Subject: Spraying drone for young oil palms

Dear design office,

I run field mechanisation for a state smallholders' board. Our teams treat young oil palms against beetles by walking a knapsack sprayer to every tree. We want a six-rotor spraying drone that hovers over one palm, puts a measured dose into its crown and flies on to the next. We will tender for 200 a year.

It must carry 16 litres and hover for 10 minutes with that load. With its battery but no liquid it may weigh 19.5 kg. The dose must flow at 120 mL/s or more, so that it lands before the aircraft drifts. It rides in the bed of a pickup, so packed it may be at most 1,200 mm across and 650 mm high. One person must be able to open and pack it by hand, without tools.

We already own the batteries: 44.4 V, 22 Ah, 172 x 107 x 235 mm, 6 kg each, with two pairs of leads that end in shrouded 8 mm plugs. They are swapped after every flight. The outlet must take spray tips with a G1/4 thread. The machine works in heat and rain, gets pesticide on it and is hosed down in the evening, so we ask for IP65.

Bids are scored line by line, so please answer each point plainly. Our district depots do the repairs. They must be able to change a blade, a motor or its controller with ordinary hand tools.

We aim at a price below 6,000 US dollars without the battery. The maker is a light-engineering firm that works metal and plastics and assembles by hand. It does not cut carbon-fibre plate.

Regards,
Head of Field Mechanisation

The designer's answer:

**What six rotors must lift**

The brief allows 19.5 kg plus 16 kg of liquid, so 35.5 kg or 348 N: 58 N a rotor in the hover. For gusts and climbing I want about two and a half times that, so I size motors, arms and joints for 150 N a rotor.

Ten minutes on a 22 Ah pack decides the propeller. I choose 706 mm. In the hover it turns at about 2,550 rpm and takes an estimated 2.2 N·m, which is 587 W at the shaft. With losses, six of them draw about 105 A, and 22 Ah lasts 12.6 minutes to empty. A 610 mm propeller needs 706/610, or 16%, more induced power and leaves about 11 minutes. With the motors 814 mm from the centre, neighbours are also 814 apart and the tips clear each other by 108 mm. An 800 mm propeller would leave only 14.

Direct drive suits this speed. A 100 rpm/V outrunner gives about 0.095 N·m per ampere, so 80 A yields 7.6 N·m, against about 5.6 N·m at 150 N and 4,100 rpm. Voltage is tighter than torque: 4,100 rpm takes 41 V of the pack's 44.4.

**Liquid that leaves, a battery that stays**

The balance may not shift much as the tank empties. A battery behind the tank, say 290 mm aft, would need the liquid 109 mm forward to balance when full. Once empty, the aircraft would be 89 mm tail-heavy. So the pack goes almost on the centre, 12 mm aft, in a bay sunk into the tank's top. It is strapped to a plate that slides in from the tail and is held by one ball lock pin. The tank's nose runs forward past the canopy, so the filler cap stands clear of the electronics.

At 200 a year the price aim rules out a blow mould for the tank. I have it rotationally moulded in HDPE, with a 2.6 mm wall and walls that lean away from one parting line. Such a mould holds no inserts here, so 18 closed bosses with blind brass threads are spin-welded into drilled holes. At 2.6 g the liquid, battery and spray gear pull with 630 N. Eight M5 screws pass that to brackets on the four legs, 79 N each.

A bought 12 V diaphragm pump gives up to 10 L/min, or 167 mL/s. A solenoid valve right above the nozzle cuts the dose. The 3.5 mm orifice passes 150 mL/s at 15.6 m/s. Suction hose is 12 x 9 mm. Pressure hose is braided, 8 x 5.5 mm, in push-in ports. The nozzle hose bends flat round the pump's motor, level with its ports and 101 mm above the ground. A free loop would hang down to 43 mm, where stubble can catch it. The 0.32 m of hose weighs 18 g full and needs no tie.

**Folding 2.3 metres into a pickup**

Open, the machine measures 2,334 mm over its propellers, so the arms must fold. Folding down is tempting, but the rotor sits 431 mm beyond the hinge. With the arm at 480 mm, the 46 mm pod would hang 3 mm off the ground. I fold sideways instead: the pin stands 383 mm out and 25 mm beside the arm's axis, and the outer half swings 113 degrees. The motor then lies 493 mm from the centre, which makes 1,077 mm over the pods. A sprung clip holds each folded tube, and the blades pivot back along it.

At full thrust the hinge sees 150 N x 0.431 m = 65 N·m. An over-centre latch would work loose as plastic wears. I use a screwed collar whose 3 degree cone draws the two halves together. It has 4.5 mm of spare travel, worth 0.47 mm on the diameter. About five turns free the thread, and the collar then slides clear. The inner fold half is moulded in PA6-GF30. The outer one is milled from 6061, with its thread and tube socket turned: I estimate its knuckle at over 90 MPa, against a yield of 240, where moist nylon has only 110. At 67 g it weighs twice as much as a moulded one. The M5 hinge bolt must be class 10.9, because its thread lies in the loaded lug.

Inboard I use an eight-sided 6061-T6 tube, 38 across flats with a 1.2 mm wall. Its flats keep the motor upright. At the mouth of its clamp it carries 150 x 0.667 = 100 N·m, about 73 MPa against a yield of 240. Outboard, a bought carbon tube of 35 x 32.5 mm sees 52 MPa where it leaves the fold.

**Frame and pods**

Each inner tube sits between two die-cast clamp halves, sandwiched by two plates 48 mm apart. Carbon plates would save about 0.3 kg, but the maker does not cut them, so both are 2 mm 6061, laser-cut. Four M4 bolts an arm pass through both plates and both halves. Thrust pries on them with 105 N·m over 47 mm, or 1.1 kN a bolt, inside their 3 kN of preload.

Six controllers in the sealed centre would heat each other in still air. Each goes under its motor instead, potted in a finned die-cast pod in the propeller's wash. Only a supply pair and a signal lead then cross each fold, with slack, held by a slit rubber disc at each end of the arm.

The stator is bonded to a turned hub with two 6901 bearings. Blades are moulded in PA6-GF30 round a bronze bush. At full thrust I estimate a pull of 1.65 kN, which over 13 x 9 mm of bush is 14 MPa. The eye beside it keeps about 86 mm² round the bush's collar, so 19 MPa before any stress peak; its fatigue, hot and moist, must be worked out before flight. With 2,400 blades a year, two moulds are justified. Pieces needed once or twice, such as the battery cradle and antenna mounts, are printed in PA12 without tooling. Canopy and lower shell are vacuum-formed ASA over single-sided tools.

Supply comes through two pairs of leads to a board with six keyed sockets for the arms. A chafed lead could burn, so each arm's feed has a 100 A fuse under the board, which carries the controllers' limit of 80 A. The fuses are soldered, so a blown one is a job for the bench. Leads leave the bay through glands or the arms, and strips, seals and a gasketed hatch close the rest.

**Building it, and taking it apart at a depot**

Each arm is built complete on the bench, with its harness drawn through before the grips go in. The arms are laid on the bottom plate, the top plate goes on, and 24 bolts are driven from above. The tank is fitted out separately and lifted between the legs before the skids go on.

For a motor or controller, six screws release the lower pod half. Three plugs part, and the controller comes away in it. Four more screws free the motor, and no lead is cut. A blade needs its plate's two bolts. A whole arm is slow: canopy and top plate must come off, with all 24 bolts and the legs' 12 screws.

**Answering the tender line by line**

- Payload, 16 litres: met, with 1.8 litres of air above.
- Mass, 19.5 kg: missed. My tally is 22.6 kg. The aluminium plates cost 0.3 kg of that and the milled fold halves 0.2 kg, and the cast root clamps with their screws weigh 0.75 kg. The extra 3.1 kg, and whatever stronger inner lugs and clamps add, is more than pods, motors and landing gear can give. Everything but the battery must be lightened, by at least 19% of its 16.6 kg; whether it allows that is still to be worked out.
- Hover, 10 minutes full: missed, and to be tested. At 38.6 kg the current rises to about 119 A, so 10 minutes uses 90% of the pack and leaves little reserve. The flight controller is set to land it with 20% left: after 9 minutes now, 10 at 19.5 kg. That leaves nothing over for an estimated torque, so the propeller must be measured before the weight is fixed.
- Dose, 120 mL/s: 150 by calculation, to be tested with the pump.
- Packed size: met, at 1,077 mm of 1,200 across and about 560 of 650 high.
- Folding by hand: to be tested. Six collars and six clips are meant to be worked without tools. Whether a hand frees the self-locking cones isn't shown; their torque has to be measured. It takes two rounds, all arms to about 80 degrees and then home, because each folded motor lies where its neighbour's open tube was. The folded blades are held only by friction, so six loose foam holders come with the machine, one for each pair on the road.
- G1/4 thread: met.
- Battery: missed. Your pack fits, but strapped down it passes only about 2 mm under the belly hatch's screws, so a swollen one will not slide in. One that swells in flight would jam, so the bay must be deeper by that swelling, still to be measured. The sockets take a female plus and a male minus plug; please tell us whether yours match.
- IP65: not met yet, and to be tested. The motors are open and the battery's sockets only shrouded, so sealed bearings, varnished windings and boots over the plugs must be specified first.
- Heat and pesticide: not shown. Motors and controllers must be measured in a hot, full hover, and seals, lenses and shells soaked in your products, whose names we lack.
- Depot repairs: met for blade, motor and controller, with hexagon keys.
- Price: not costed; quotes are needed before we bid. The rotomoulded tank, formed shells, laser-cut plates and printed small pieces serve it; six milled fold halves a machine work against it.
- 200 a year: the tooling is chosen for that number.

Some weak spots remain. Full thrust leaves 3.4 V for resistance and battery sag, so it may be reached only on a fresh pack. The thrust on a low one must be worked out and, if too small, the motors wound for more rpm per volt. The fold's inner lugs are still nylon, and their strength has yet to be worked out. The first folds made need a proof load. The root clamps sit close to yield under their own screws; they need more metal between these, still to be sized. Pulling the battery plugs is the only hard isolation; whether you require a switch is an open question to you.

The model that follows does not yet have the foam holders, the protection listed under IP65, stronger inner lugs and clamps, the deeper battery bay or the lower weight. It must not fly before the lugs, clamps, blades and bay are right; the weight must follow before we bid.

design.py (build123d, millimetres) builds the pieces and their assembly, and ends with product, the parts list, where each made piece names the folder of its shop programs. Its other words: bodies: what moves as one, the first standing still; joins: how the copies of a body hold; joints: a tree, each at 0 in the pose drawn; stops: copies that meet at the end of a range; cables: drawn only; order: each copy with the way it comes from, and how far; show: about six seconds of the product at work; carries: the load of its use; yearly: how many are made in a year; spec: the ratings, loads, sizes and flows of such a product; drives: what moves each axis; tools: tool points with their payload; balances: it walks, flies, swims or balances. Part 1 of 5:

FILE: design.py
"""A folding hexacopter with a 16 litre tank that doses oil palms through one nozzle. The nose, with the filler cap, points to +y."""
from functools import cache
from math import asin, atan2, cos, degrees, hypot, radians, sin, sqrt, tan

from build123d import *


# ---- layout
ARMS = 6
ARM_Z = 480  # height of the arms' axes
MOTOR_R = 814
PROP_R = 353  # the propellers are 706 across
PROP_POSE = (86, 88, 91, 93, 94, 90)  # each propeller's angle to its arm; arms 1, 3 and 5 turn clockwise
DRAFT = 1  # moulded faces
CORE_DRAFT = 0.6  # bores and ribs
CAST_DRAFT = 3
CLEAR = {3: 3.4, 4: 4.5, 5: 5.5}  # clearance holes
PITCH = {3: 0.5, 4: 0.7, 5: 0.8}
CLINCH = {3: (4.2, 6.3, 1.5), 4: (5.4, 7.9, 2)}  # self-clinching nuts: hole, body and its height
RIVET_D, RIVET_HOLE = 4, 4.1

# ---- canopy and lower shell; they meet at the arms' height
SHELL_PLAN = [(0, 188), (52, 166), (112, 131.5), (141, 61), (161, 40), (161, -40), (141, -62), (120, -127), (58, -163)]  # right half
SHELL_WALL, SHELL_DRAFT, SHELL_CORNER, SHELL_SEAM = 1.5, 4, 8, 1
SEAM_LIP, SEAM_LIP_IN, SEAM_LIP_T, SEAM_SQUEEZE = 4, 1.4, 1.4, 0.3  # a T-section strip laps the seam from inside
ARM_FACES = (161, 170, 170, 161, 170, 170)  # where each arm leaves the shells
ARM_OPENING = 44
CROWN_Y, CROWN_Z, CROWN_R, CROWN_SLOPE, CROWN_EDGE = 8, 53, 760, 48, 5
CROWN_STEPS = [  # height over the crown, radius at which it fades out, right half of the outline
    (10, 160, [(104, 36), (123, 16), (118, -28), (98, -53), (71, -175)]),  # cheeks
    (16, 155, [(92, 175), (122, 26), (40, -28)]),  # wings
    (19, 158, [(79, 190), (76, -4), (53, -175)]),  # spine
]
BELLY_KNEE, BELLY_DEPTH, BELLY_SLOPE = 38, 57.7, 45
BELLY_WALL, BELLY_FLOOR = 1.6, 1.7  # the sheet thins as it is drawn down the sides
CANOPY_SCREW_Z = 11
CANOPY_SCREW_SIDES = [(2, 0.37), (6, 0.68)]  # side of the outline, and how far along it
BELLY_POSTS = [(x, y) for y in (125, -118) for x in (25, -25)]
BELLY_POST_H = 30
HATCH_D, HATCH_RIM_D, HATCH_T = 144, 184, 2.5  # the distribution board comes out through the belly
HATCH_SCREW_R, HATCH_SCREWS = 78, 12
HATCH_SEAL_R, HATCH_GROOVE, HATCH_FOAM = 86, (6, 1.4), (5, 2)  # the groove's width and depth, and those of the foam in it
GLAND_X, POWER_GLAND_Y, SIGNAL_GLAND_Y, VENT_AT = 113, 20, -23, (0, 125)  # the glands hang beside the battery's way
GLANDS = {25: (30, 30, 9, 17.8, 32, 6), 20: (25, 27, 8, 13.8, 26, 6), 12: (16, 7, 8, 6, 18, 5)}  # by thread: across flats, height, thread's length, bore, nut's flats and height
GLAND_PITCH, GLAND_PLAY, GLAND_LANE, POWER_LANE = 1.5, 0.2, 2.7, 4  # the lanes place the holes of the glands' inserts
BOOT_D, BOOT_BORE, BOOT_HOLE, BOOT_FROM, BOOT_L = 35, 26, 32, 22, 16  # foam between each leg seat and the lower shell
WHIP_Z, RADIO_WHIP, LINK_WHIP = -48, 105, 160  # on the lower shell's slope, under arms 1, 4 and 3
RADIO_SIDE, LINK_SIDE = (4, 0.5), (1, 0.55)  # side of the outline, and how far along it
SMA_D, SMA_PITCH, SMA_HOLE, SMA_AF, SMA_L, SMA_NUT, SMA_GRIP, SMA_TAIL = 6.35, 0.706, 6.5, 8, 8, 2.5, 4.5, 13.5  # SMA bulkhead jack, thread 1/4-36 UNS
SMA_FLANGE, SMA_SHANK, JACK_SEAL, JACK_SQUEEZE = (12, 2), 7.5, (12, SMA_D, 1.5), 0.25  # the seal takes up the formed wall's scatter
LAMP_Z, LAMP_HOLE = -12, 12
SEAL_D, SEAL_T, SEAL_SLEEVE_D, SEAL_SLEEVE_L = 49, 2, 45, 5  # the sleeve is squeezed 20% between the tube's flats and the shells' opening
GASKET_IN, GASKET_OUT, GASKET_T = 12, 2.6, 2  # set in from the shells' outline

# ---- centre frame
FRAME_GAP, PLATE_T, PLATE_INSET = 48, 2, 8
PLATE_TOP = FRAME_GAP / 2 + PLATE_T
WELL_R, SOCKET_WELL_R = 74, 44
WAY_X, WAY_Y, PLATE_WAY_D = 62, 32, 22
PLATE_WAYS = [(x, y) for x in (WAY_X, -WAY_X) for y in (WAY_Y, -WAY_Y)]
CLAMP_R = 117  # the middle of a root clamp
CLAMP_X, CLAMP_Y = 23.5, 25  # four M4 bolts pass through both plates and both halves, at 3 kN each
CLAMP_BOLTS = [(x, y) for x in (CLAMP_X, -CLAMP_X) for y in (CLAMP_Y, -CLAMP_Y)]
CLAMP_L, CLAMP_WALL, CLAMP_GAP, CLAMP_BOSS, CLAMP_RIB, PEG_D = 60, 1.8, 0.8, 11, 2, 6
RIB_CROWN, RIB_CROWN_Y, RIB_END_Y = 9, 7, 19  # the end ribs carry those bolts over the tube: their width where they are shallowest, and where it tapers from and to
CLAMP_EAR_Y, CLAMP_EAR_D, CLAMP_EAR_H = 23.5, 10, 16  # two M4 screws draw the halves together, at 3 kN each and with threadlocker: one ear of each takes a head, the other is tapped
CLAMP_THREAD, CLAMP_HEAD_CORE, CLAMP_TAP_CORE = 11, 3.1, 2.4  # the thread's length from the split, and the ears' holes as cast
YOKE_W, YOKE_TAPER, YOKE_ROOT, YOKE_KNEE = 20, 25, 1.5, 3  # the ears are the ends of a yoke over the trough: its width, the angle at which it narrows to them, and its fillets to the wall and to their tops
CLAMP_FLANGE_W, CLAMP_FLANGE_T, CLAMP_FLANGE_ROOT = 55, 3, 2  # a flange along the split ties each ear to the bosses
CLAMP_SPIGOT, CLAMP_DOWEL, CLAMP_GATE = (7.8, 3), (4.2, 1.6), (8, 1.6)  # diameter and height; the pad that takes the die's gate
POST_AF, POST_TAP, POST_STUD, POST_HOLE = 7, 12, 8, 4.2  # M4 hexagon posts tie the plates at the legs
BLOCK_BOSS, BLOCK_BORE, BLOCK_WEB = 12, 8.2, 2.5
BRACKET_T, BRACKET_W, BRACKET_FOOT, BRACKET_DROP, BRACKET_SCREW = 2, 10, 21, 18, 15.5
PDB_SIZE, PDB_PITCH, PDB_DROP, BOARD_T = 104, 88, 10, 1.6
ARM_SOCKET_R, XT90_PITCH, XT90_HOLE = 31, 11, 5
AUX_SOCKET_Y, XT30_PITCH, XT30_HOLE = 9, 5, 1.8
ARM_FUSE, ARM_FUSE_R = (7, 12, 5), 20  # under the board, one inward of each arm's socket
FEED_X, FEED_Y, FEED_HOLE = 45, 11, 4.8
FEED_PADS = [(x, y) for x in (FEED_X, -FEED_X) for y in (FEED_Y, -FEED_Y)]
CARRIER_SIZE, CARRIER_T, CARRIER_LIFT = (128, 156), 1.5, 10
CARRIER_POSTS = [(x, y) for x in (54, -54) for y in (62, -62)]
CARRIER_SLOTS = [(42, 0), (-42, 0)]
MODULES = {  # size, place, grams
    "Flight controller": ((48, 72, 16), (0, 0), 87),
    "RTK receiver": ((60, 30, 14), (0, 61), 35),
    "CAN hub": ((36, 28, 11), (-24, -61), 15),
    "Radio": ((42, 28, 12), (22, -61), 20),
    "Power module": ((36, 52, 14), (0, 128), 41),
    "Pump controller": ((36, 46, 20), (0, -123), 50),
}
DAMPER_T = 3

# ---- arm; the fold's sizes are measured outward from its pin
INNER_AF, INNER_WALL, INNER_CORNER, INNER_FROM = 38, 1.2, 4, 80
OUTER_D, OUTER_WALL = 35, 1.25
FOLD_R, HINGE_Y, CLIP_Y = 383, 25, -33
FOLD_RANGE, CLIP_RANGE, COLLAR_TRAVEL = 113, 143, 36
SLEEVE_D, SLEEVE_FROM, SLEEVE_TOP, TUBE_STOP, CABLE_BORE = 45, -72, 23, -4.5, 32
SLEEVE_BAND, SLEEVE_BAND_D = 6, 46.6
SLEEVE_PLAY, SLEEVE_RIB, SLEEVE_RIB_Y = 0.4, 1.6, 4.5  # crush ribs centre the tube in its glue
TOP_RIVETS, SIDE_RIVETS, SLEEVE_HOLE, PORT_X, PORT_D = (-54, -24), (-59, -33), 4.3, -39, 12
BUTT, TONGUE_END, TONGUE_BORE = 3, 37, 38.6
LOCK_D, LOCK_TAPER, LOCK_THREAD, LOCK_PITCH, LOCK_FROM = 46, 3, 42, 2, 39  # M42 x 2 and the cone that it draws shut
KNUCKLE_R, KNUCKLE_H, LUG_PLAY, HINGE_D, BUSH_D = 7, 14, 0.15, 5, 7
KNUCKLE_ROOT, HEEL_SLOPE, HEEL_T, HEEL_PLAY = 2.5, 35, 3, 0.4  # a fillet ties the knuckle to the cone, and a heel at each end to the butt face
HEEL_CORE, HEEL_ARCH = 5.5, (18, 18.8)  # the hollow between the heels: its floor, and its arch at the ends and in the middle
SOCKET_END, SOCKET_BORE, SOCKET_FLOOR = 55.5, 35.15, 7
SOCKET_RIVET_X, SOCKET_RIVET_ANGLES, SUNK_D, SUNK_HEAD = 26, (45, -45), 8.6, 7.5  # countersunk under the collar
COLLAR_FROM, COLLAR_STEP, COLLAR_END, COLLAR_D, COLLAR_TAIL_D, COLLAR_RIBS = 12.5, 49, 68, 49.6, 46, 24
TAKE_UP, COLLAR_CORE, COLLAR_RELIEF, COLLAR_SLIDE = 4.5, 39.8, (42.2, 56.5, 60.5), 35.6
COLLAR_LEAD = (1.5, 2.5)  # the mouth's chamfer, deep and long, passes over the knuckle's fillet
COLLAR_RING, COLLAR_GROOVE = 2.5, (39.2, 62.6, 65.9)  # an O-ring in the collar's tail grips the tube
CLIP_T, CLIP_H, CLIP_LUG_H, CLIP_REACH, CLIP_L, CLIP_JAW, CLIP_THROAT, CLIP_PIN = 12, 40, 15, 62, 84, 4.2, 30, 4
BATTERY_LEAD, ARM_LEAD, PHASE_LEAD, PUMP_LEAD, SENSOR_LEAD, THIN_LEAD = 6.5, 4, 4, 5, 3, 2
GRIP_IN, GRIP_T, GRIP_SLIT, GRIP_SQUEEZE, GRIP_BITE = 4.5, 5, 0.4, 0.4, 0.9  # a slit disc in each open end of an arm; its holes are that share of the leads
LEAD_Y, LEAD_Z, FEED_LANE, SIGNAL_RISE, COAX_LANE = 4, -1, 6, 10.5, (12, 6)  # where the leads pass the fold and the grips
WEEP_X, WEEP_D = 290, 3  # drains the inner tube
CLIP_SHIM, CLIP_WAVE = 0.5, 0.8  # a wave washer in each eye, fitted and free

# ---- motor pod and motor; heights from the arm's axis
POD_R, POD_BLEND, POD_WALL, POD_TOP, POD_FLOOR, POD_FINS = 46, 45, 2, 19, -14.5, -19.5
NECK_D, NECK_FROM, NECK_STOP, NECK_RIVET, NECK_PAD, NECK_GAP = 42, -89, -47, -62, 21.5, 0.8
PAD_SIZE, PAD_RECESS, PAD_RECESS_X, LEAD_WAY = (28, 15), (5, 10, 1.2), 8.5, 26
EAR_SCREWS, EAR_H = [(x, y) for x in (-77.5, -68.5) for y in (25, -25)], 7  # four M3 screws, at 1.5 kN each and with threadlocker
EAR_FROM, EAR_TO, EAR_R, EAR_FLARE = -82.5, -66.5, 4.5, 40  # an ear's tip, its corners, and how it flares into the pod's shoulder
HAUNCH_Y, HAUNCH_SLOPE = 22, 43  # a haunch rises from beside the screws' heads to the neck
POD_SCREW_R, POD_SCREW_ANGLES, POD_BOSS = 39.5, (50, -50), 8
FIN_PITCH, FIN_T, GATE_PAD = 7, 1.8, (14, 2)  # the pad takes the die's gate
LENS_W, LENS_H = 22, 6
PHASE_WINDOW, PHASE_WINDOW_AT, PHASE_LANE, GROMMET_LIP = (22, 14), (4, -31.3), 6, 1.2  # the motor's plug passes it end first
ESC_D, ESC_Z, ESC_NOTCH, ESC_SCREW_R, ESC_SCREW_ANGLES = 84, -9.9, 10, 38, (12, 159, 270)
HEAT_PAD, HEAT_PAD_T, HEAT_PAD_Y, HEAT_PAD_Z = (42, 24), 3, 9, -12.6
FEED_AT, SIGNAL_AT, SIGNAL_TURN, SIGNAL_PITCH, ESC_PAD_HOLE, SIGNAL_HOLE = -36, (-35, -16), -65, 2, 3, 0.7
PHASE_PITCH, PHASE_Y, SOCKET_H, POD_PLUG, LEAD_EXIT = 13.5, 31.5, 5, (12, 7), 8.5  # a right-angle plug's height and cavity, and where its leads leave
PHASE_SOCKET, FEED_SOCKET, SIGNAL_SOCKET, SIGNAL_PLUG = (37, 8.4), (20.5, 8.4), (9, 4.6), (6.5, 4)
POT_Z, DRAIN_W, DRAIN_ANGLES = -4.5, 3, (120, -120)  # the potting's level, and the notches that drain it
BEARING_BORE, BEARING_D, BEARING_W = 12, 24, 6  # 6901 with C3 clearance
SHAFT_SEAT, FIXED_SEAT, FLOATING_SEAT = 12.005, 23.99, 24.01  # k5; M7 for the upper ring, which takes the thrust, and G6 for the lower
BEARING_SPRING, BEARING_WAVE, BEARING_FLOAT, SPRING_SEAT_BORE = 1.2, 2, 0.4, 19  # a wave washer under the lower ring pushes the way the thrust does, fitted and free
HUB_Z, HUB_H, HUB_FOOT_D, HUB_FOOT_H, HUB_D, HUB_LIP, HUB_PCD = 18, 28, 42, 7.5, 38, 1.5, 32
SPACER_L = HUB_H - HUB_LIP - 2 * BEARING_W
STATOR_D, STATOR_H, STATOR_SLOTS, MAGNET_T, AIR_GAP, POLES = 81, 20, 36, 2, 0.5, 42
BELL_D, BELL_FROM, BELL_TOP, BELL_T, BELL_RIM, BELL_BOSS_D = 88.6, 20, 54, 4, 1.5, 15.5
RING_BORE = STATOR_D + 2 * (AIR_GAP + MAGNET_T)
FAN_VANES, FAN_SLOT, FAN_DEEP, FAN_SPAN, FAN_HOLE, FAN_HOLE_Z = 18, 5, 2.5, (25, 38.5), 3.5, 48  # a fan under the rotor cap throws the air out through the ring
SHAFT_HEAD_D, SHAFT_HEAD_H, SHAFT_PIN_D, SHAFT_PRESS = 14, 3, 7, 0.04

# ---- propeller
PROP_PCD, PIVOT_R = 31, 41
PROP_HUB_T, PROP_HUB_D, PROP_FLANGE_T, PROP_WAIST, PROP_BAR_W, PROP_EYE_D = 6.5, 39, 3.5, 26, 15, 21
PROP_PLATE_T, PROP_PLATE_BOSS, PROP_SLOT, PROP_SLOT_X = 3, 19, (19, 5), 20
BLADE_ROOT_D, BLADE_ROOT_T, BLADE_CUFF, BLADE_CUFF_END, BLADE_WASHER, PIVOT_D = 24, 9, 35, 13, 0.75, 8
BLADE_BUSH_D, BLADE_BUSH_COLLAR, BLADE_BUSH_RAMP, BLADE_WASHER_D = 13, (15, 3.6), 2, 20  # a bronze bush is moulded into the eye
CUFF_HOLLOW, CUFF_WEB, CUFF_ROUND = [(10, 4.8), (13.2, -0.6), (30.5, -0.6), (30.5, 1)], 3.6, 1.5  # half of a rounded hollow under the cuff, clear of the eye
DISC_SPRING, BLADE_SPRING = (16, 8.2, 0.6, 1.05), 0.75  # DIN 2093 B 16 and its fitted height, at which it clamps the eye's faces with 375 N
BLADE_ROWS = [  # radius, ahead of and behind the blade's axis, angle, thickness
    (46.5, 7, 7, 3, 5.5), (60, 12.5, 14, 11, 5.5), (77, 16, 25, 17, 5.2), (95, 16.5, 35, 20, 4.8), (112, 16.5, 38, 20, 4.5),
    (135, 16, 36.5, 18.5, 4.2), (170, 16, 33, 16, 3.8), (212, 15.5, 28.5, 13.5, 3.3), (260, 14.5, 23, 11.5, 2.8), (308, 14, 18, 10, 2.3),
    (338, 13.5, 14.5, 9, 2.1), (PROP_R, 13, 12.5, 8.5, 2)]
BLADE_CAMBER, BLADE_EDGE, BLADE_TIP_ROUND = 0.08, 0.8, 5
BLADE_BACK, BLADE_AHEAD, BLADE_STOWED = 95, 146, 89  # it folds back onto the motor, and ahead as far as the hub plate
BLADE_CONE = 2  # the blade is moulded rising, so that its pull takes most of the lift's moment off the root
BLADE_GATE = (4, 3.6)  # the pad behind the eye that takes the mould's gate

# ---- landing gear
SKID_X, SKID_Z, SKID_L, LEG_Y, LEG_LEAN = 285, 18, 594, 67, 22
GEAR_D, GEAR_WALL = 20, 1.25
FOAM_D, FOAM_BORE, FOAM_FROM, FOAM_L = 36, 19.5, 87, 200
LEG_SPAN = (ARM_Z - PLATE_TOP - SKID_Z) / cos(radians(LEG_LEAN))  # from the skid's axis to the bottom plate
SEAT_X = SKID_X - LEG_SPAN * sin(radians(LEG_LEAN))
SEAT_D, SEAT_L, SEAT_STOP, SEAT_BOLT, SEAT_FLANGE, SEAT_BOSS_H = 27, 48, 9, 41, 3.5, 9
SEAT_SCREWS, SEAT_INSERT = [(-21, 0), (2, 20), (2, -20)], (6, 8.5)
LEG_FOOT = GEAR_D / 2
TEE_WALL, TEE_L, TEE_H, TEE_GAP, TEE_SCREWS, TEE_BOSS_H, TEE_PILOT_H = 3, 34, 40, 1, [(15, 15), (-15, 15)], 4.5, 12
HANGER_AT, HANGER_L, HANGER_D, HANGER_TAB, HANGER_SCREWS = 272, 22, 25, 51, (19, 43)  # along the leg from the skid
HANGER_PINCH, HANGER_EARS, HANGER_SLIT, HANGER_FILLET = (15.5, (-5.5, 5.5)), 11.5, 2, 3.5
PINCH_W = 12  # across the ears of a printed clamp
HOLDER_AT, HOLDER_OUT, HOLDER_PITCH, PLUG_D = 392, 22.5, 17, 14
PLUG_L, SOCKET_L, PLUG_IN, PLUG_PIN, PLUS_NOSE, MINUS_NOSE = 26, 30, 12, 8, 11.6, 10.4

# ---- tank, right half; a bend is the radius between two faces
TANK_WALL, TANK_BELT_ROUND, TANK_TOP_ROUND, TANK_KEEL_ROUND, TANK_EDGE = 2.6, 18, 10, 24, 6
TANK_BOTTOM, TANK_KNEE, TANK_BELT, TANK_TOP, NOSE_TOP, BAY_FLOOR = 150, 186, 232, 345, 355, 293
TANK_HALF, NOSE_R, NOSE_SPREAD, NOSE_LEAN, NOSE_FLARE = 183, 54, 13, 1, 75
TANK_WALLS = [  # the way it faces, its distance from the middle at the belt, its lean, and the bend into the next
    (-90, 203, 6, 75),  # tail
    (-66, 225, 8, 50),  # quarter
    (0, TANK_HALF, LEG_LEAN, 32),  # flank
    (70, 217, 9, -NOSE_FLARE)]  # shoulder
BROW_HALF, BROW_RAMP, BROW_BEND = 84, 24, 30  # the nose's top falls to the shoulders
BOW_Y, BOW_SLOPE, BOW_BEND_R, CHIN_Z, CHIN_RISE, CHIN_BEND = 186, 12, 32, 238, 33, 16
KEEL_FORE, KEEL_AFT, KEEL_HALF, KEEL_BEND, BILGE_X, BILGE_RISE, STERN_RISE = 118, -150, 70, 40, 144, 48, 56
BAY_W, BAY_FRONT, BAY_SLOPE, BAY_ROUND = 184, 126, 12, 6
RECESS_Y, RECESS_DEEP, RECESS_FROM, RECESS_ROUND = 88, 8, 13, 11
INSERT_D, INSERT_L, INSERT_HEAD_D, INSERT_TAP, STAND_OFF = 8, 9, 12, 10.5, 3  # blind M5 inserts
INSERT_WAIST_D, INSERT_WAIST_FROM, INSERT_WAIST_TO = 7, -2, -5  # the groove that keys each against a pull
BOSS_D, BOSS_L, BOSS_FLANGE_D, BOSS_FLANGE_T = 13, 11.5, 20, 2  # each is moulded into a closed boss, which is spin-welded into the wall
BOSS_ROUND, BOSS_NOTCH_R, BOSS_NOTCH_D, BOSS_NOTCH_DEEP = 2, 8, 2, 1  # the welder's driver takes it by four notches
FILLER_Y, FILLER_THREAD, FILLER_PITCH, FILLER_BORE, FILLER_FLANGE, FILLER_H = 257, 80, 3, 68, 88, 25
FILLER_CORE, CAP_THREAD_END = 76.8, 5
CAP_D, CAP_H, CAP_WALL, CAP_RING, CAP_LOBES, CAP_GASKET = 104, 22, 2.4, 18, 9, 2
CAP_SCALLOP, CAP_CREST, CAP_RIM, CAP_HUB_D, CAP_EYE_D, CAP_SPOKE = (30, 2.2), 0.6, (92, 84), 38, 18, 16  # a scallop's radius and depth; three spokes stand on the crown
VENT_D = 4
OUTLET_Y, OUTLET_THREAD, OUTLET_PITCH, OUTLET_BORE, OUTLET_FLANGE, OUTLET_H = 62, 36, 2, 24, 46, 16
G38, G38_PITCH, G14, G14_PITCH = 16.662, 1.337, 13.157, 1.337  # pipe threads G3/8 and G1/4

# ---- battery, spray gear and sensors
BATTERY, BATTERY_Y = (172, 235, 107), -12
TRAY_T, TRAY_W, TRAY_FROM, TRAY_TO, TRAY_TONGUE, TRAY_END = 1.5, 172, -154, 119, 48, -202
TRAY_EAR, TRAY_PLAY, LATCH_Y, LATCH_D = 4, 0.6, -165, 6  # the plate slides out with the battery strapped to it; its ears stop on the rails and a pin locks it
LATCH_BUSH, LATCH_GRIP, LATCH_NOSE, LATCH_WAY = (9, 8), 10, 6.5, (24, 8)  # the pin's balls open under the bush, in a gutter of the tank
RAIL_L, RAIL_X, RAIL_BASE, RAIL_WALL, RAIL_LIP, RAIL_PITCH = 264, 72, 7, 2.5, (5, 1.9), 236
CRADLE_T, CRADLE_BAR, CRADLE_RIB, CRADLE_HOLE = 2, 22, 2, 9  # its holes let each of the tank's inserts stray 2 mm
LARGE_WASHER, THICK_WASHER = (15, 5.3, 1), (15, 5.3, 2)  # ISO 7093 M5 and DIN 7349 M5
TRAY_SCREWS = [(x, BATTERY_Y + y * RAIL_PITCH / 2) for x in (RAIL_X, -RAIL_X) for y in (1, -1)]
CUSHION, CUSHION_X = (18, 220, 3), 72  # rubber strips under the battery
STRAP_X, STRAP_W, STRAP_T, STRAP_SLOT = (45, -45), 25, 1.2, (27, 3)
SUCTION_HOSE, BRAIDED_HOSE, HOSE_IN, SQUEEZE = (12, 9), (8, 5.5), 14, 0.3  # diameter and bore, before and after the pump
COVER_RING, COVER_FLOOR, COVER_RELIEF, ELBOW_H, ELBOW_REACH = 9, 9, (36.6, 3.5), 18, 30
COVER_D, COVER_GRIP, COVER_GRIP_Z, COVER_LOBES, COVER_FLUTE, COVER_FLUTE_R = 44, 60, 2, 6, 20, 34
COVER_Z = TANK_BOTTOM - OUTLET_H - CAP_GASKET + SQUEEZE
HOSE_Z = COVER_Z - COVER_FLOOR - ELBOW_H
LEFT_LOOP, LEFT_LOOP_Y, LEFT_LOOP_DROP, LEFT_LOOP_R = -199, -107, 28, 22  # how far the pressure hose swings out, where it turns, and how it hangs
RIGHT_LOOP, RIGHT_LOOP_R = 130, 65  # the nozzle hose lies flat round the pump's motor, clear of its plug
SHEET_T, SHEET_R = 1.5, 1.5
DECK_Z = TANK_BOTTOM - STAND_OFF  # top of the pump plate
DECK_W, DECK_FRONT, DECK_REAR, DECK_DROP = 124, 24, -172, 66
DECK_SCREWS = [(x, y) for y in (-28, -122) for x in (50, -50)]
DECK_WINDOWS = [(0, -78, 44), (36, 2, 24), (-36, 2, 24), (40, -148, 22), (-40, -148, 22)]
PUMP_AT, PUMP_SCREWS = (-70, -78), [(x, y) for x in (35, 110) for y in (18, -18)]  # its head, and its feet from there
METER_AT, METER_SCREWS = (0, -146), [(12, 0), (-12, 0)]
VALVE_H, VALVE_SCREWS = 54, [(0, 10), (0, -10)]
NOZZLE_L, NOZZLE_D, NOZZLE_ORIFICE = 14, 17, 3.5  # 150 mL/s with 3.6 bar at the pump
VALVE_PORT, NOZZLE_SEAL_T, NOZZLE_RELIEF = 9, 1.5, (11, 2.5)
PUMP_HEAD, RELIEF_L, UNIT_PLUG, UNIT_SOCKET = 62, 24, (9, 14), (6, 5)
RADAR, RADAR_SCREWS = (100, 57, 16.5), [(x, y) for x in (45, -45) for y in (23.5, -23.5)]
BOW_SCREWS, BOW_SCREW_Z, BOW_BEND_Z, BOW_FOOT_Z, BOW_FOOT, BOW_W = (42, -42), 218.5, 207.5, 146, 76, 100
CAMERA_SIZE, CAMERA_SCREW_X, CAMERA_SCREW_Z, CAMERA_TILT = (28, 22, 24), 9, 8, 45  # under the front radar, it sees from the horizon to the jet
CAMERA_W, CAMERA_FOOT, CAMERA_KNEE, CAMERA_ARM, CAMERA_BACK, CAMERA_BOLT = 32, 16.5, 3, 21, 5, 9.5  # its bracket
PUCK_X, PUCK_D, PUCK_H, PUCK_Z, PUCK_SCREW_R, PUCK_SINK, PUCK_NOTCH = 218, 71, 15, 61, 31, 3, 6
RTK_D, RTK_H, RTK_Z, RTK_SCREW_Y, RTK_FLANGE = 26, 36, 33, 17, 3

LOW = (Align.CENTER, Align.CENTER, Align.MIN)
HIGH = (Align.CENTER, Align.CENTER, Align.MAX)


# ---------------------------------------------------------------- helpers
def polar(r, angle):
    return r * cos(radians(angle)), r * sin(radians(angle))


def square(pcd):
    """Four holes on a circle."""
    return [polar(pcd / 2, 45 + 90 * k) for k in range(4)]


def both_sides(half):
    """A whole outline, anticlockwise, from its right half listed nose to tail."""
    return [*half[::-1], *[(-x, *rest) for x, *rest in half if x]]


def aimed(at, way):
    """A place whose z points that way."""
    return Location(Plane(at, z_dir=way))


@cache
def turned(profile, axis=Axis.Z):
    """A body of revolution from (radius, length) corners."""
    with BuildPart() as part:
        with BuildSketch(Plane.XZ if axis == Axis.Z else Plane.XY):
            Polygon(*(profile if axis == Axis.Z else [(z, r) for r, z in profile]), align=None)
        revolve(axis=axis)
    return part.part


def bores(places, d, depth, point=False):
    """Holes of the piece being built, sunk along -z of each place; blind ones end in the drill's point."""
    tool = turned(((0, 0), (d / 2, 0), (d / 2, -depth), (0, -depth - point * 0.3 * d)))
    return [place * tool for place in places]


def openings(holes):
    """Cutters for holes through a skin, each given as place, diameter and depth."""
    return [bore for place, d, depth in holes for bore in bores([place * Pos(0, 0, 1)], d, depth + 1)]


def countersunk(d, sink, depth):
    """A hole along -z with a 90 degree countersink of that diameter."""
    return turned(((0, 1), (sink / 2 + 1, 1), (d / 2, (d - sink) / 2), (d / 2, -depth), (0, -depth)))


def tapped(d, thread, depth):
    """A blind tapped hole along -z."""
    core = (d - PITCH[d]) / 2
    return turned(((0, 1), (d / 2, 1), (d / 2, -thread), (core, -thread), (core, -depth), (0, -depth - 0.6 * core)))


def rising(sketch, z, height, angle=DRAFT):
    """A plan laid at z and drawn up by that height, or down, with draft."""
    way, solids = Vector(0, 0, height).normalized(), []
    for face in sketch.faces():
        with BuildPart() as part:
            extrude(Pos(0, 0, z) * face, abs(height), dir=way)
            draft([f for f in part.faces() if f.bounding_box().size.Z > 0.01], Plane((0, 0, z), z_dir=way), angle)
        solids += part.solids()
    return solids


def drafted(sketch, height, angle=DRAFT):
    """A plan drawn up and down from the parting."""
    return rising(sketch, 0, height, angle) + rising(sketch, 0, -height, angle)


def pockets(sketch, top, depth):
    """Cores that enter from above and from below."""
    return rising(sketch, top + 1, -depth - 1) + rising(sketch, -top - 1, depth + 1)


def octagon(across, corner):
    with BuildSketch() as sketch:
        RegularPolygon(across / 2, 8, major_radius=False, rotation=22.5)
        fillet(sketch.vertices(), corner)
    return sketch.sketch


def tube(d, bore, length):
    return turned(((bore / 2, 0), (d / 2, 0), (d / 2, length), (bore / 2, length)))


# ---------------------------------------------------------------- canopy and lower shell
def shell_plan(inset, corner=0):
    """The shells' outline, set in."""
    with BuildSketch() as plan:
        Polygon(*both_sides(SHELL_PLAN), align=None)
        if inset:
            offset(amount=-inset, kind=Kind.INTERSECTION)
        if corner:
            fillet(plan.vertices(), corner)
    return plan.sketch


def shell_walls(levels, corner):
    """Facets through the outline at each (height, inset), rounded where they meet."""
    with BuildPart() as walls:
        loft([Pos(0, 0, z) * shell_plan(inset) for z, inset in levels], ruled=True)
        fillet([e for e in walls.edges() if e.bounding_box().size.Z > 1], corner)
    return walls.part


def dome(apex, radius, inset):
    with BuildPart() as part:
        with Locations((0, CROWN_Y, apex - radius)):
            Sphere(radius - inset, rotation=(0, 90, 0))
        with Locations((0, 0, -20)):
            Box(420, 420, 120, align=LOW, mode=Mode.INTERSECT)
    return part.part


def crown_step(lift, fade, half, inset):
    """One terrace of the canopy: a fuller dome that sinks into the crown at the radius fade, cut off round its outline by sloping flanks."""
    rise = lift + CROWN_R - sqrt(CROWN_R**2 - fade**2)
    radius = (fade**2 + rise**2) / (2 * rise)
    centre = Vector(0, CROWN_Y, CROWN_Z + lift - radius)
    corners = [Vector(x, y - CROWN_Y) for x, y in both_sides(half)]
    flanks = []
    for before, a, b in zip(corners[-1:] + corners[:-1], corners, corners[1:] + corners[:1]):
        out = Vector(b.Y - a.Y, a.X - b.X).normalized()
        crest = Vector(a.dot(out), sqrt(radius**2 - a.dot(out) ** 2)) - Vector(polar(inset, 90 - CROWN_SLOPE))
        foot, head = crest + Vector(polar(150, -CROWN_SLOPE)), crest - Vector(polar(60, -CROWN_SLOPE))
        with BuildPart() as flank:
            with BuildSketch(Plane(centre, x_dir=out, z_dir=out.cross(Vector(0, 0, -1)))):
                Polygon(foot, (500, foot.Y), (500, head.Y), head, align=None)
            revolve(axis=Axis(centre, out))
            if (a - before).cross(b - a).Z < 0:  # two flanks meet in a hollow corner
                add(flanks.pop(), mode=Mode.INTERSECT)
        flanks.append(flank.part)
    with BuildPart() as step:
        add(dome(CROWN_Z + lift, radius, inset))
        for flank in flanks:
            add(flank, mode=Mode.SUBTRACT)
        fillet(step.faces().filter_by(GeomType.SPHERE)[0].edges(), CROWN_EDGE - inset)
        extrude(Pos(0, 0, lift) * shell_plan(inset + SHELL_CORNER + lift / 20), 80, mode=Mode.INTERSECT)
    return step.part


@cache
def canopy_body(inset, below=0):
    """The canopy as a solid, set in from its outer face."""
    lean = tan(radians(SHELL_DRAFT))
    with BuildPart() as body:
        add(dome(CROWN_Z, CROWN_R, inset))
        add(shell_walls([(z, inset + z * lean) for z in (-below, 90)], SHELL_CORNER - inset), mode=Mode.INTERSECT)
        fillet(body.faces().filter_by(GeomType.SPHERE)[0].edges(), CROWN_EDGE - inset)
        for row in CROWN_STEPS:
            add(crown_step(*row, inset))
    return body.part


@cache
def belly_body(inset, above=0):
    """The lower shell as a solid, set in from its outer face."""
    lean, slope = tan(radians(SHELL_DRAFT)), tan(radians(BELLY_SLOPE))
    knee = BELLY_KNEE - inset * tan(radians(BELLY_SLOPE - SHELL_DRAFT) / 2)
    floor = BELLY_DEPTH - inset * BELLY_FLOOR / BELLY_WALL
    with BuildPart() as body:
        loft([Pos(0, 0, -z) * shell_plan(by, SHELL_CORNER - inset) for z, by in
              ((-above, inset - above * lean), (knee, inset + knee * lean), (floor, inset + knee * lean + (floor - knee) * slope))], ruled=True)
        fillet([e for e in body.edges() if e.bounding_box().size.Z < 0.01 and e.center().Z < -1], CROWN_EDGE - inset)
    return body.part


def arm_openings():
    return [aimed((*polar(r + 5, 60 * k), 0), (*polar(1, 60 * k), 0)) for k, r in enumerate(ARM_FACES)]


def on_outline(side, share):
    """A place on the shells' outline and its mirror image, with x pointing out."""
    a, b = Vector(SHELL_PLAN[side]), Vector(SHELL_PLAN[side + 1])
    at, angle = a + (b - a) * share, degrees(atan2(b.X - a.X, a.Y - b.Y))
    return [Pos(at.X, at.Y) * Rot(0, 0, angle), Pos(-at.X, at.Y) * Rot(0, 0, 180 - angle)]


def canopy_sides():
    """Where the canopy is screwed."""
    return [place for side in CANOPY_SCREW_SIDES for place in on_outline(*side)]


SKIRT = Rot(0, -SHELL_DRAFT, 0) * Pos(0, 0, CANOPY_SCREW_Z) * Rot(0, 90, 0)  # from a canopy side to its screw
SEATS = [Pos(side * SEAT_X, y, -PLATE_TOP) * Rot(0, 0, 90 - 90 * side) for side in (1, -1) for y in (LEG_Y, -LEG_Y)]  # x points out
DOWN_LEG = Rot(0, -LEG_LEAN, 0)  # from a seat: the leg runs down -z
TAIL_LAMP = Pos(0, SHELL_PLAN[-1][1], 0) * Rot(SHELL_DRAFT, 0, 0) * Pos(0, 0, LAMP_Z) * Rot(90, 0, 0)
HATCH_POSTS = [polar(HATCH_SCREW_R, 360 / HATCH_SCREWS * (k + 0.5)) for k in range(HATCH_SCREWS)]
GLAND_HOLES = {25: [(side * GLAND_X, POWER_GLAND_Y) for side in (1, -1)], 20: [(side * GLAND_X, SIGNAL_GLAND_Y) for side in (1, -1)], 12: [VENT_AT]}
WHIP_INSET = BELLY_KNEE * tan(radians(SHELL_DRAFT)) - (WHIP_Z + BELLY_KNEE) * tan(radians(BELLY_SLOPE))
WHIPS = [side * Pos(-WHIP_INSET, 0, WHIP_Z) * Rot(0, 90 + BELLY_SLOPE, 0) for side in (*on_outline(*RADIO_SIDE), on_outline(*LINK_SIDE)[1])]


def under_belly(x, y):
    return Pos(x, y, -BELLY_DEPTH) * Rot(180, 0, 0)


def belly_holes():
    """Place, diameter and depth of each drilled opening of the lower shell."""
    return [*[(place, ARM_OPENING, 12) for place in arm_openings()],
            *[(seat * DOWN_LEG * Pos(0, 0, -SEAT_L) * Rot(180, 0, 0), BOOT_HOLE, SEAT_L - 4) for seat in SEATS],
            *[(under_belly(*at), CLEAR[3], 3) for at in BELLY_POSTS + HATCH_POSTS],
            *[(under_belly(*at), d + GLAND_PLAY, 3) for d, places in GLAND_HOLES.items() for at in places],
            *[(place, SMA_HOLE, 3) for place in WHIPS], (TAIL_LAMP, LAMP_HOLE, 3)]


def canopy_holes():
    return [*[(place, ARM_OPENING, 12) for place in arm_openings()], *[(side * SKIRT, CLEAR[3], 3) for side in canopy_sides()]]


@cache
def make_canopy():
    with BuildPart() as part:
        add(canopy_body(0))
        add(canopy_body(SHELL_WALL, 1), mode=Mode.SUBTRACT)
        add(openings(canopy_holes()), mode=Mode.SUBTRACT)
    return part.part


@cache
def make_lower_shell():
    with BuildPart() as part:
        add(belly_body(0, -SHELL_SEAM))
        add(belly_body(BELLY_WALL, 1), mode=Mode.SUBTRACT)
        add(openings([*belly_holes(), (Pos(0, 0, -BELLY_DEPTH) * Rot(180, 0, 0), HATCH_D, 3)]), mode=Mode.SUBTRACT)
    return part.part


@cache
def seam_seal(arm):
    """The strip between that arm and the next; z = 0 is the middle of the seam."""
    with BuildPart() as part:
        for inset, half in ((0.2, (SHELL_SEAM + SEAM_SQUEEZE) / 2), (SEAM_LIP_IN, SHELL_SEAM / 2 + SEAM_LIP)):
            with BuildSketch():
                add(shell_plan(inset, SHELL_CORNER - inset))
                add(shell_plan(SEAM_LIP_IN + SEAM_LIP_T, SHELL_CORNER - SEAM_LIP_IN - SEAM_LIP_T), mode=Mode.SUBTRACT)
            extrude(amount=half, both=True)
        for angle in (60 * arm, 60 * arm + 240):
            split(bisect_by=Plane(polar(ARM_OPENING / 2, angle + 90), z_dir=polar(1, angle + 90)))
    return part.part


# ---------------------------------------------------------------- centre frame
ARM_PLACES = [Rot(0, 0, 60 * k) for k in range(ARMS)]
CLAMP_HOLES = [arm * Pos(CLAMP_R + x, y) for arm in ARM_PLACES for x, y in CLAMP_BOLTS]
DOWEL_HOLES = [arm * Pos(CLAMP_R + x, 0) for arm in ARM_PLACES for x in (CLAMP_X, -CLAMP_X)]
SEAT_HOLES = [Pos(0, 0, PLATE_TOP) * seat * Pos(x, y) for seat in SEATS for x, y in SEAT_SCREWS]
PDB_POSTS = [(x * PDB_PITCH / 2, y * PDB_PITCH / 2) for x in (1, -1) for y in (1, -1)]
flat = lambda places: [(place.position.X, place.position.Y) for place in places]


def plate_holes(top):
    """Each diameter with its places."""
    small = CARRIER_POSTS + flat(s * Pos(-BRACKET_SCREW, 0) for s in canopy_sides()) if top else PDB_POSTS + BELLY_POSTS + HATCH_POSTS
    clamps = {CLEAR[4]: flat(CLAMP_HOLES + DOWEL_HOLES)} if top else {CLEAR[4]: flat(DOWEL_HOLES), CLINCH[4][0]: flat(CLAMP_HOLES)}
    return {**clamps, POST_HOLE: flat(SEAT_HOLES), CLEAR[3]: small}


def plate_sketch(top):
    """A centre plate without its screw holes."""
    with BuildSketch() as sketch:
        add(shell_plan(PLATE_INSET, 6))
        if top:
            RegularPolygon(WELL_R, 12, rotation=15, mode=Mode.SUBTRACT)
            fillet([v for v in sketch.vertices() if hypot(v.X, v.Y) < WELL_R + 1], 10)
        else:
            Circle(SOCKET_WELL_R, mode=Mode.SUBTRACT)
            with Locations(*PLATE_WAYS):
                Circle(PLATE_WAY_D / 2, mode=Mode.SUBTRACT)
    return sketch.sketch


def drilled_sheet(sketch, thickness, holes):
    with BuildPart() as part:
        with BuildSketch():
            add(sketch)
            for d, places in holes.items():
                with Locations(*places):
                    Circle(d / 2, mode=Mode.SUBTRACT)
        extrude(amount=thickness)
    return part.part


@cache
def make_top_plate():
    return drilled_sheet(plate_sketch(True), PLATE_T, plate_holes(True))


@cache
def make_bottom_plate():
    return drilled_sheet(plate_sketch(False), PLATE_T, plate_holes(False))


def ring_sketch(d, bore):
    with BuildSketch() as sketch:
        Circle(d / 2)
        Circle(bore / 2, mode=Mode.SUBTRACT)
    return sketch.sketch


def hatch_ring(width):
    return ring_sketch(2 * HATCH_SEAL_R + width, 2 * HATCH_SEAL_R - width)


@cache
def make_belly_hatch():
    """It seats hard on the shell; the groove for its gasket runs outside the screws."""
    with BuildPart() as part:
        Cylinder(HATCH_RIM_D / 2, HATCH_T, align=LOW)
        extrude(Pos(0, 0, HATCH_T) * hatch_ring(HATCH_GROOVE[0]), HATCH_GROOVE[1], dir=(0, 0, -1), mode=Mode.SUBTRACT)
        with Locations(*HATCH_POSTS):
            Hole(CLEAR[3] / 2)
    return part.part


@cache
def make_hatch_gasket():
    return drilled_sheet(hatch_ring(HATCH_FOAM[0]), HATCH_FOAM[1], {})  # closed-cell EPDM, squeezed 30%


@cache
def make_leg_boot():
    return tube(BOOT_D, BOOT_BORE, BOOT_L)  # closed-cell EPDM, squeezed 40%


def gasket_sketch():
    with BuildSketch() as sketch:
        add(shell_plan(GASKET_OUT, SHELL_CORNER - GASKET_OUT))
        add(shell_plan(GASKET_IN, 6), mode=Mode.SUBTRACT)
    return sketch.sketch


@cache
def make_canopy_gasket():
    return drilled_sheet(gasket_sketch(), GASKET_T, {})  # a lip on the top plate's rim that wipes the canopy

@cache
def make_arm_seal():
    """A sleeve between the tube and the shells, behind a flange; z = 0 is its outer face."""
    end = SEAL_T + SEAL_SLEEVE_L
    with BuildPart() as part:
        add(turned(((0, 0), (SEAL_D / 2, 0), (SEAL_D / 2, SEAL_T), (SEAL_SLEEVE_D / 2, SEAL_T), (SEAL_SLEEVE_D / 2, end), (0, end))))
        extrude(octagon(INNER_AF - 2 * SQUEEZE, INNER_CORNER), end, dir=(0, 0, 1), mode=Mode.SUBTRACT)
    return part.part


def trough_sketch(wall):
    """The upper half of the tube's section, grown by a wall; its sides open with the die's draft."""
    r = INNER_AF / 2 + wall
    side = r * tan(radians(22.5))
    with BuildSketch(Plane.YZ) as sketch:
        Polygon(*both_sides([(side, r), (r, side), (r + side * tan(radians(CAST_DRAFT)), 0)]), align=None)
        fillet([v for v in sketch.vertices() if v.Y > 1], INNER_CORNER + wall)
    return sketch.sketch


CLAMP_FOOT, CLAMP_WAIST = CLAMP_GAP / 2, CLAMP_GAP / 2 + CLAMP_SPIGOT[1]  # the split, and where the die's pins meet in the bolts' holes


CLAMP_PINCH, CLAMP_TAP = Pos(0, CLAMP_EAR_Y, CLAMP_EAR_H), Pos(0, -CLAMP_EAR_Y, CLAMP_FOOT) * Rot(180, 0, 0)


def clamp_yoke():
    """A band from ear to ear, as deep as the room under the plate. It carries the screws' moment over the trough, so that the thin wall doesn't."""
    tip = CLAMP_EAR_Y + CLAMP_EAR_D / 2 / sin(radians(YOKE_TAPER))  # where the flanks would meet
    shoulder = tip - YOKE_W / 2 / tan(radians(YOKE_TAPER))
    with BuildSketch() as plan:
        Polygon(*both_sides([(0, tip), (YOKE_W / 2, shoulder), (YOKE_W / 2, -shoulder), (0, -tip)]), align=None)
        fillet(plan.vertices(), CLAMP_EAR_D / 2)
    with BuildPart() as yoke:
        extrude(trough_sketch((FRAME_GAP - INNER_AF) / 2), YOKE_W, both=True)
        Box(2 * YOKE_W, 3 * CLAMP_EAR_Y, CLAMP_EAR_H, align=LOW)
        fillet(yoke.edges(Select.NEW).filter_by(Axis.X).group_by(Axis.Z)[-1], YOKE_KNEE)
        add(rising(plan.sketch, 0, FRAME_GAP / 2, CAST_DRAFT / 2), mode=Mode.INTERSECT)
    return yoke.part


@cache
def root_clamp_casting():
    """Half of an arm's socket; its origin is on the tube's axis. The halves bear on the tube alone and the split stays open, so the screws' whole pull grips it.
    The spigots of one half enter the other's sockets, and carry the plates' shear across the split."""
    top, lean, (spigot, reach), (dowel, high), bore = FRAME_GAP / 2, tan(radians(CAST_DRAFT)), CLAMP_SPIGOT, CLAMP_DOWEL, CLEAR[4] / 2
    tip = CLAMP_FOOT - reach
    with BuildSketch() as plan:
        Rectangle(CLAMP_L, 3 * CLAMP_Y)
    with BuildSketch() as ribs:
        with Locations((CLAMP_X, 0), (-CLAMP_X, 0)):
            Polygon(*both_sides([(CLAMP_RIB / 2, CLAMP_Y), (CLAMP_RIB / 2, RIB_END_Y), (RIB_CROWN / 2, RIB_CROWN_Y),
                                 (RIB_CROWN / 2, -RIB_CROWN_Y), (CLAMP_RIB / 2, -RIB_END_Y), (CLAMP_RIB / 2, -CLAMP_Y)]), align=None)
    with BuildSketch() as flange:
        Rectangle(2 * CLAMP_X, CLAMP_FLANGE_W)
    with BuildPart() as part:
        extrude(trough_sketch(CLAMP_WALL), CLAMP_L, both=True)
        add(rising(plan.sketch, 0, top, CAST_DRAFT / 2), mode=Mode.INTERSECT)
        add(rising(flange.sketch, 0, CLAMP_FOOT + CLAMP_FLANGE_T, CAST_DRAFT))
        fillet(part.edges(Select.NEW).filter_by(Axis.X).group_by(Axis.Z)[-1], CLAMP_FLANGE_ROOT)
        add(clamp_yoke())
        fillet([edge for edge in part.edges(Select.NEW) if edge.center().Z > CLAMP_FOOT], YOKE_ROOT)
        add(rising(ribs.sketch, top, -top, -CAST_DRAFT / 2))
        with Locations(*CLAMP_BOLTS):
            Cone(CLAMP_BOSS / 2, CLAMP_BOSS / 2 - 1, top, align=LOW)
        with Locations((0, -CLAMP_Y - CLAMP_BOSS / 2)):
            Box(CLAMP_GATE[0], CLAMP_EAR_D / 2, CLAMP_FOOT + CLAMP_GATE[1], align=(Align.CENTER, Align.MIN, Align.MIN))  # the gate feeds the yoke first
        extrude(trough_sketch(0), CLAMP_L, both=True, mode=Mode.SUBTRACT)
        split(bisect_by=Plane.XY.offset(CLAMP_FOOT))
        with Locations((CLAMP_X, 0, top), (-CLAMP_X, 0, top)):
            Cone(dowel / 2, dowel / 2 - 0.3, high, align=LOW)  # places it on the plate
        with Locations((0, 0, INNER_AF / 2)):
            Cone(PEG_D / 2 - 0.2, PEG_D / 2 - 0.1, 2, align=HIGH)  # places the tube
        with Locations(*CLAMP_BOLTS[0::2]):
            add(turned(((0, tip), (spigot / 2 - reach * lean, tip), (spigot / 2, CLAMP_FOOT), (0, CLAMP_FOOT))))
        with Locations(*CLAMP_BOLTS[1::2]):
            add(turned(((0, 0), (spigot / 2 + 0.03, 0), (spigot / 2 + 0.03 - CLAMP_WAIST * lean, CLAMP_WAIST), (0, CLAMP_WAIST))), mode=Mode.SUBTRACT)
        with Locations(*CLAMP_BOLTS):
            add(turned(((0, tip), (bore + 0.4, tip), (bore, CLAMP_WAIST), (bore + 0.8, top), (0, top))), mode=Mode.SUBTRACT)
        for y, core in ((CLAMP_EAR_Y, CLAMP_HEAD_CORE), (-CLAMP_EAR_Y, CLAMP_TAP_CORE)):
            with Locations((0, y)):
                Cone(core / 2, (core + CLAMP_EAR_H * lean) / 2, CLAMP_EAR_H, align=LOW, mode=Mode.SUBTRACT)  # cored for the drill
    return part.part


@cache
def make_root_clamp():
    with BuildPart() as part:
        add(root_clamp_casting())
        add(openings([(CLAMP_PINCH, CLEAR[4], CLAMP_EAR_H)]), mode=Mode.SUBTRACT)
        add(CLAMP_TAP * tapped(4, CLAMP_THREAD, CLAMP_EAR_H), mode=Mode.SUBTRACT)  # M4, drilled through
    return part.part


@cache
def make_seat_block():
    """A shear box on the three posts of a leg seat, so that both plates take the leg's moment."""
    with BuildPart() as part:
        with BuildSketch():
            Polygon(*SEAT_SCREWS[::-1], align=None)
            offset(amount=BLOCK_WEB / 2)
            offset(Polygon(*SEAT_SCREWS[::-1], align=None, mode=Mode.PRIVATE), -BLOCK_WEB / 2, mode=Mode.SUBTRACT)
            with Locations(*SEAT_SCREWS):
                Circle(BLOCK_BOSS / 2)
                Circle(BLOCK_BORE / 2, mode=Mode.SUBTRACT)
        extrude(amount=FRAME_GAP)
    return part.part


def bent_strip(corners, thickness, radius, width):
    """A strip along y, bent along a line of (x, z) corners that is its outer face; the metal lies left of that line."""
    points = [Vector(p) for p in corners]
    lefts = [Vector(a.Y - b.Y, b.X - a.X).normalized() for a, b in zip(points, points[1:])]
    inner = [p + (m + n) * (thickness / (1 + m.dot(n))) for p, m, n in zip(points, lefts[:1] + lefts, lefts + lefts[-1:])]
    with BuildPart() as strip:
        with BuildSketch(Plane.XZ) as section:
            Polygon(*points, *inner[::-1], align=None)
            for p, q, m, n in zip(points[1:], inner[1:], lefts, lefts[1:]):
                for corner, outside in ((p, m.cross(n).Z > 0), (q, m.cross(n).Z < 0)):
                    fillet(section.vertices().sort_by_distance(corner)[0], radius + thickness * outside)
        extrude(amount=width / 2, both=True)
    return strip.part


BRACKET_KNEE = -SHELL_WALL / cos(radians(SHELL_DRAFT)) - FRAME_GAP / 2 * tan(radians(SHELL_DRAFT))
BRACKET_LINE = [(BRACKET_KNEE + BRACKET_DROP * sin(radians(SHELL_DRAFT)), FRAME_GAP / 2 - BRACKET_DROP * cos(radians(SHELL_DRAFT))),
                (BRACKET_KNEE, FRAME_GAP / 2), (-BRACKET_FOOT, FRAME_GAP / 2)]
BRACKET_HOLES = [SKIRT * Pos(0, 0, -SHELL_WALL), Pos(-BRACKET_SCREW, 0, FRAME_GAP / 2)]


@cache
def make_canopy_bracket():
    with BuildPart() as part:  # hangs under the top plate and takes a canopy screw
        add(bent_strip(BRACKET_LINE, BRACKET_T, BRACKET_T, BRACKET_W))
        add(openings([(place, CLINCH[3][0], 3) for place in BRACKET_HOLES]), mode=Mode.SUBTRACT)
    return part.part


def carrier_sketch():
    with BuildSketch() as sketch:
        RectangleRounded(*CARRIER_SIZE, 18)
        with Locations(*CARRIER_SLOTS):
            RectangleRounded(24, 72, 8, mode=Mode.SUBTRACT)
    return sketch.sketch


@cache
def make_avionics_carrier():
    return drilled_sheet(carrier_sketch(), CARRIER_T, {CLEAR[3]: CARRIER_POSTS})


def damper_sketch():
    with BuildSketch() as sketch:
        RectangleRounded(*(v - 4 for v in MODULES["Flight controller"][0][:2]), 4)
        RectangleRounded(20, 44, 4, mode=Mode.SUBTRACT)
    return sketch.sketch


@cache
def make_damping_pad():
    return drilled_sheet(damper_sketch(), DAMPER_T, {})


ARM_SOCKETS = [arm * Pos(ARM_SOCKET_R, 0) * Rot(0, 0, 90) for arm in ARM_PLACES]
AUX_SOCKETS = [Pos(0, y) for y in (AUX_SOCKET_Y, -AUX_SOCKET_Y)]
pins = lambda sockets, pitch: flat(s * Pos(x * pitch / 2, 0) for s in sockets for x in (1, -1))


@cache
def make_distribution_board():
    with BuildSketch() as outline:
        RectangleRounded(PDB_SIZE, PDB_SIZE, 8)
    return drilled_sheet(outline.sketch, BOARD_T, {3.2: PDB_POSTS, FEED_HOLE: FEED_PADS, XT90_HOLE: pins(ARM_SOCKETS, XT90_PITCH), XT30_HOLE: pins(AUX_SOCKETS, XT30_PITCH)})


# ---------------------------------------------------------------- arm and fold
def lock_cone(x):
    """The radius of the two halves where the collar grips them."""
    return LOCK_D / 2 - (x - BUTT) * tan(radians(LOCK_TAPER))


def tongue_bed(x):
    """The radius at which the inner half's tongue lies on the outer half."""
    return TONGUE_BORE / 2 + (x - BUTT) * tan(radians(CORE_DRAFT))


def rivet_seats():
    """Where the rivets' heads lie on the inner fold half, z pointing out."""
    return [*[Pos(x, 0, SLEEVE_TOP) for x in TOP_RIVETS], *[aimed((x, side * SLEEVE_TOP, 0), (0, side, 0)) for x in SIDE_RIVETS for side in (1, -1)]]


def inner_tube_holes():
    at_fold = [*[(seat, RIVET_HOLE) for seat in rivet_seats()], (Pos(PORT_X, 0, SLEEVE_TOP), PORT_D)]
    return [*[(Pos(FOLD_R, 0, 0) * seat * Pos(0, 0, INNER_AF / 2 - SLEEVE_TOP), d, 3) for seat, d in at_fold],
            *[(aimed((CLAMP_R, 0, side * INNER_AF / 2), (0, 0, side)), PEG_D, 3) for side in (1, -1)], (aimed((WEEP_X, 0, -INNER_AF / 2), (0, 0, -1)), WEEP_D, 3)]


@cache
def make_inner_tube():
    """Its origin is the aircraft's centre."""
    with BuildPart() as part:
        with BuildSketch(Plane.YZ.offset(INNER_FROM)):
            add(octagon(INNER_AF, INNER_CORNER))
            add(octagon(INNER_AF - 2 * INNER_WALL, INNER_CORNER - INNER_WALL), mode=Mode.SUBTRACT)
        extrude(amount=FOLD_R + TUBE_STOP - INNER_FROM)
        add(openings(inner_tube_holes()), mode=Mode.SUBTRACT)
    return part.part


HEEL_FROM = Vector(0, HINGE_Y) + Vector(polar(KNUCKLE_R, 270 - HEEL_SLOPE))  # where a heel leaves the knuckle's round
HEEL_FOOT = HEEL_FROM.Y - (BUTT - HEEL_FROM.X) * tan(radians(HEEL_SLOPE))


def fold_inner_cores():
    """The two slides' shapes: the tube's socket, and the tongue's hollow with the room for the knuckle."""
    with BuildPart() as socket:
        add(rising(octagon(INNER_AF + SLEEVE_PLAY, INNER_CORNER), TUBE_STOP, SLEEVE_FROM - TUBE_STOP - 1, -CORE_DRAFT), rotation=(0, 90, 0))
        for turn in range(0, 360, 90):  # two ribs on each main flat, with a lead-in
            with BuildSketch(*[Plane(Rot(turn, 0, 0)).offset(side * SLEEVE_RIB_Y) for side in (1, -1)]):
                Polygon((SLEEVE_FROM + 1, INNER_AF / 2 + 1.2), (SLEEVE_FROM + 5, INNER_AF / 2), (TUBE_STOP, INNER_AF / 2), (TUBE_STOP, INNER_AF / 2 + 1.2), align=None)
            extrude(amount=SLEEVE_RIB / 2, both=True, mode=Mode.SUBTRACT)
    stop = Vector(polar(KNUCKLE_R + 0.06, 90 + FOLD_RANGE)) + Vector(0, HINGE_Y)
    with BuildPart() as hollow:
        add(turned(((0, TUBE_STOP), (CABLE_BORE / 2 - 0.2, TUBE_STOP), (CABLE_BORE / 2, BUTT), (TONGUE_BORE / 2, BUTT),
                    (tongue_bed(TONGUE_END + 1), TONGUE_END + 1), (0, TONGUE_END + 1)), Axis.X))
        add(Pos(0, -1.3) * turned(((0, TUBE_STOP + 2.5), (OUTER_D / 2, TUBE_STOP + 2.5), (OUTER_D / 2 + 0.2, BUTT), (0, BUTT)), Axis.X))
        with BuildSketch() as room:
            Polygon(stop + Vector(polar(12, FOLD_RANGE)), stop - Vector(polar(3, FOLD_RANGE)), (-4, HINGE_Y - KNUCKLE_R - 0.4), (BUTT, HINGE_Y - KNUCKLE_R - 0.6),
                    (12, HINGE_Y - KNUCKLE_R - 0.8), (12, HINGE_Y + 12), align=None)
        extrude(amount=KNUCKLE_H + LUG_PLAY, both=True)
        with BuildSketch(*[Plane.XY.offset(z) for z in (KNUCKLE_H - HEEL_T - HEEL_PLAY, -KNUCKLE_H - LUG_PLAY)]):  # a slot for each heel
            Polygon((-4, HINGE_Y - KNUCKLE_R - 0.4), (BUTT, HEEL_FOOT - HEEL_PLAY), (BUTT, HINGE_Y), align=None)
        extrude(amount=HEEL_T + HEEL_PLAY + LUG_PLAY)
    return socket.part, hollow.part


def pin_core(y, d):
    """A pin's hole as moulded, with stock for the reamer."""
    return Pos(0, y) * turned(((0, -25), (d / 2 - 0.08, -25), (d / 2 - 0.32, 0), (d / 2 - 0.08, 25), (0, 25)))


def clip_lug_plan():
    """Its two flats stop the clip, stowed and swung out."""
    r, pin = CLIP_T / 2, Vector(0, CLIP_Y)
    turn = pin + Vector(polar(r, 180 + CLIP_RANGE))
    heel = turn + Vector(polar(5, 270 + CLIP_RANGE))
    with BuildSketch() as plan:
        with BuildLine():
            Polyline(turn, heel, (heel.X, -SLEEVE_D / 2 - 4), (BUTT, -SLEEVE_D / 2 - 2), (BUTT, -18), (-r, -18), (-r, CLIP_Y))
            ThreePointArc((-r, CLIP_Y), (0, CLIP_Y - r), turn)
        make_face()
    return plan.sketch
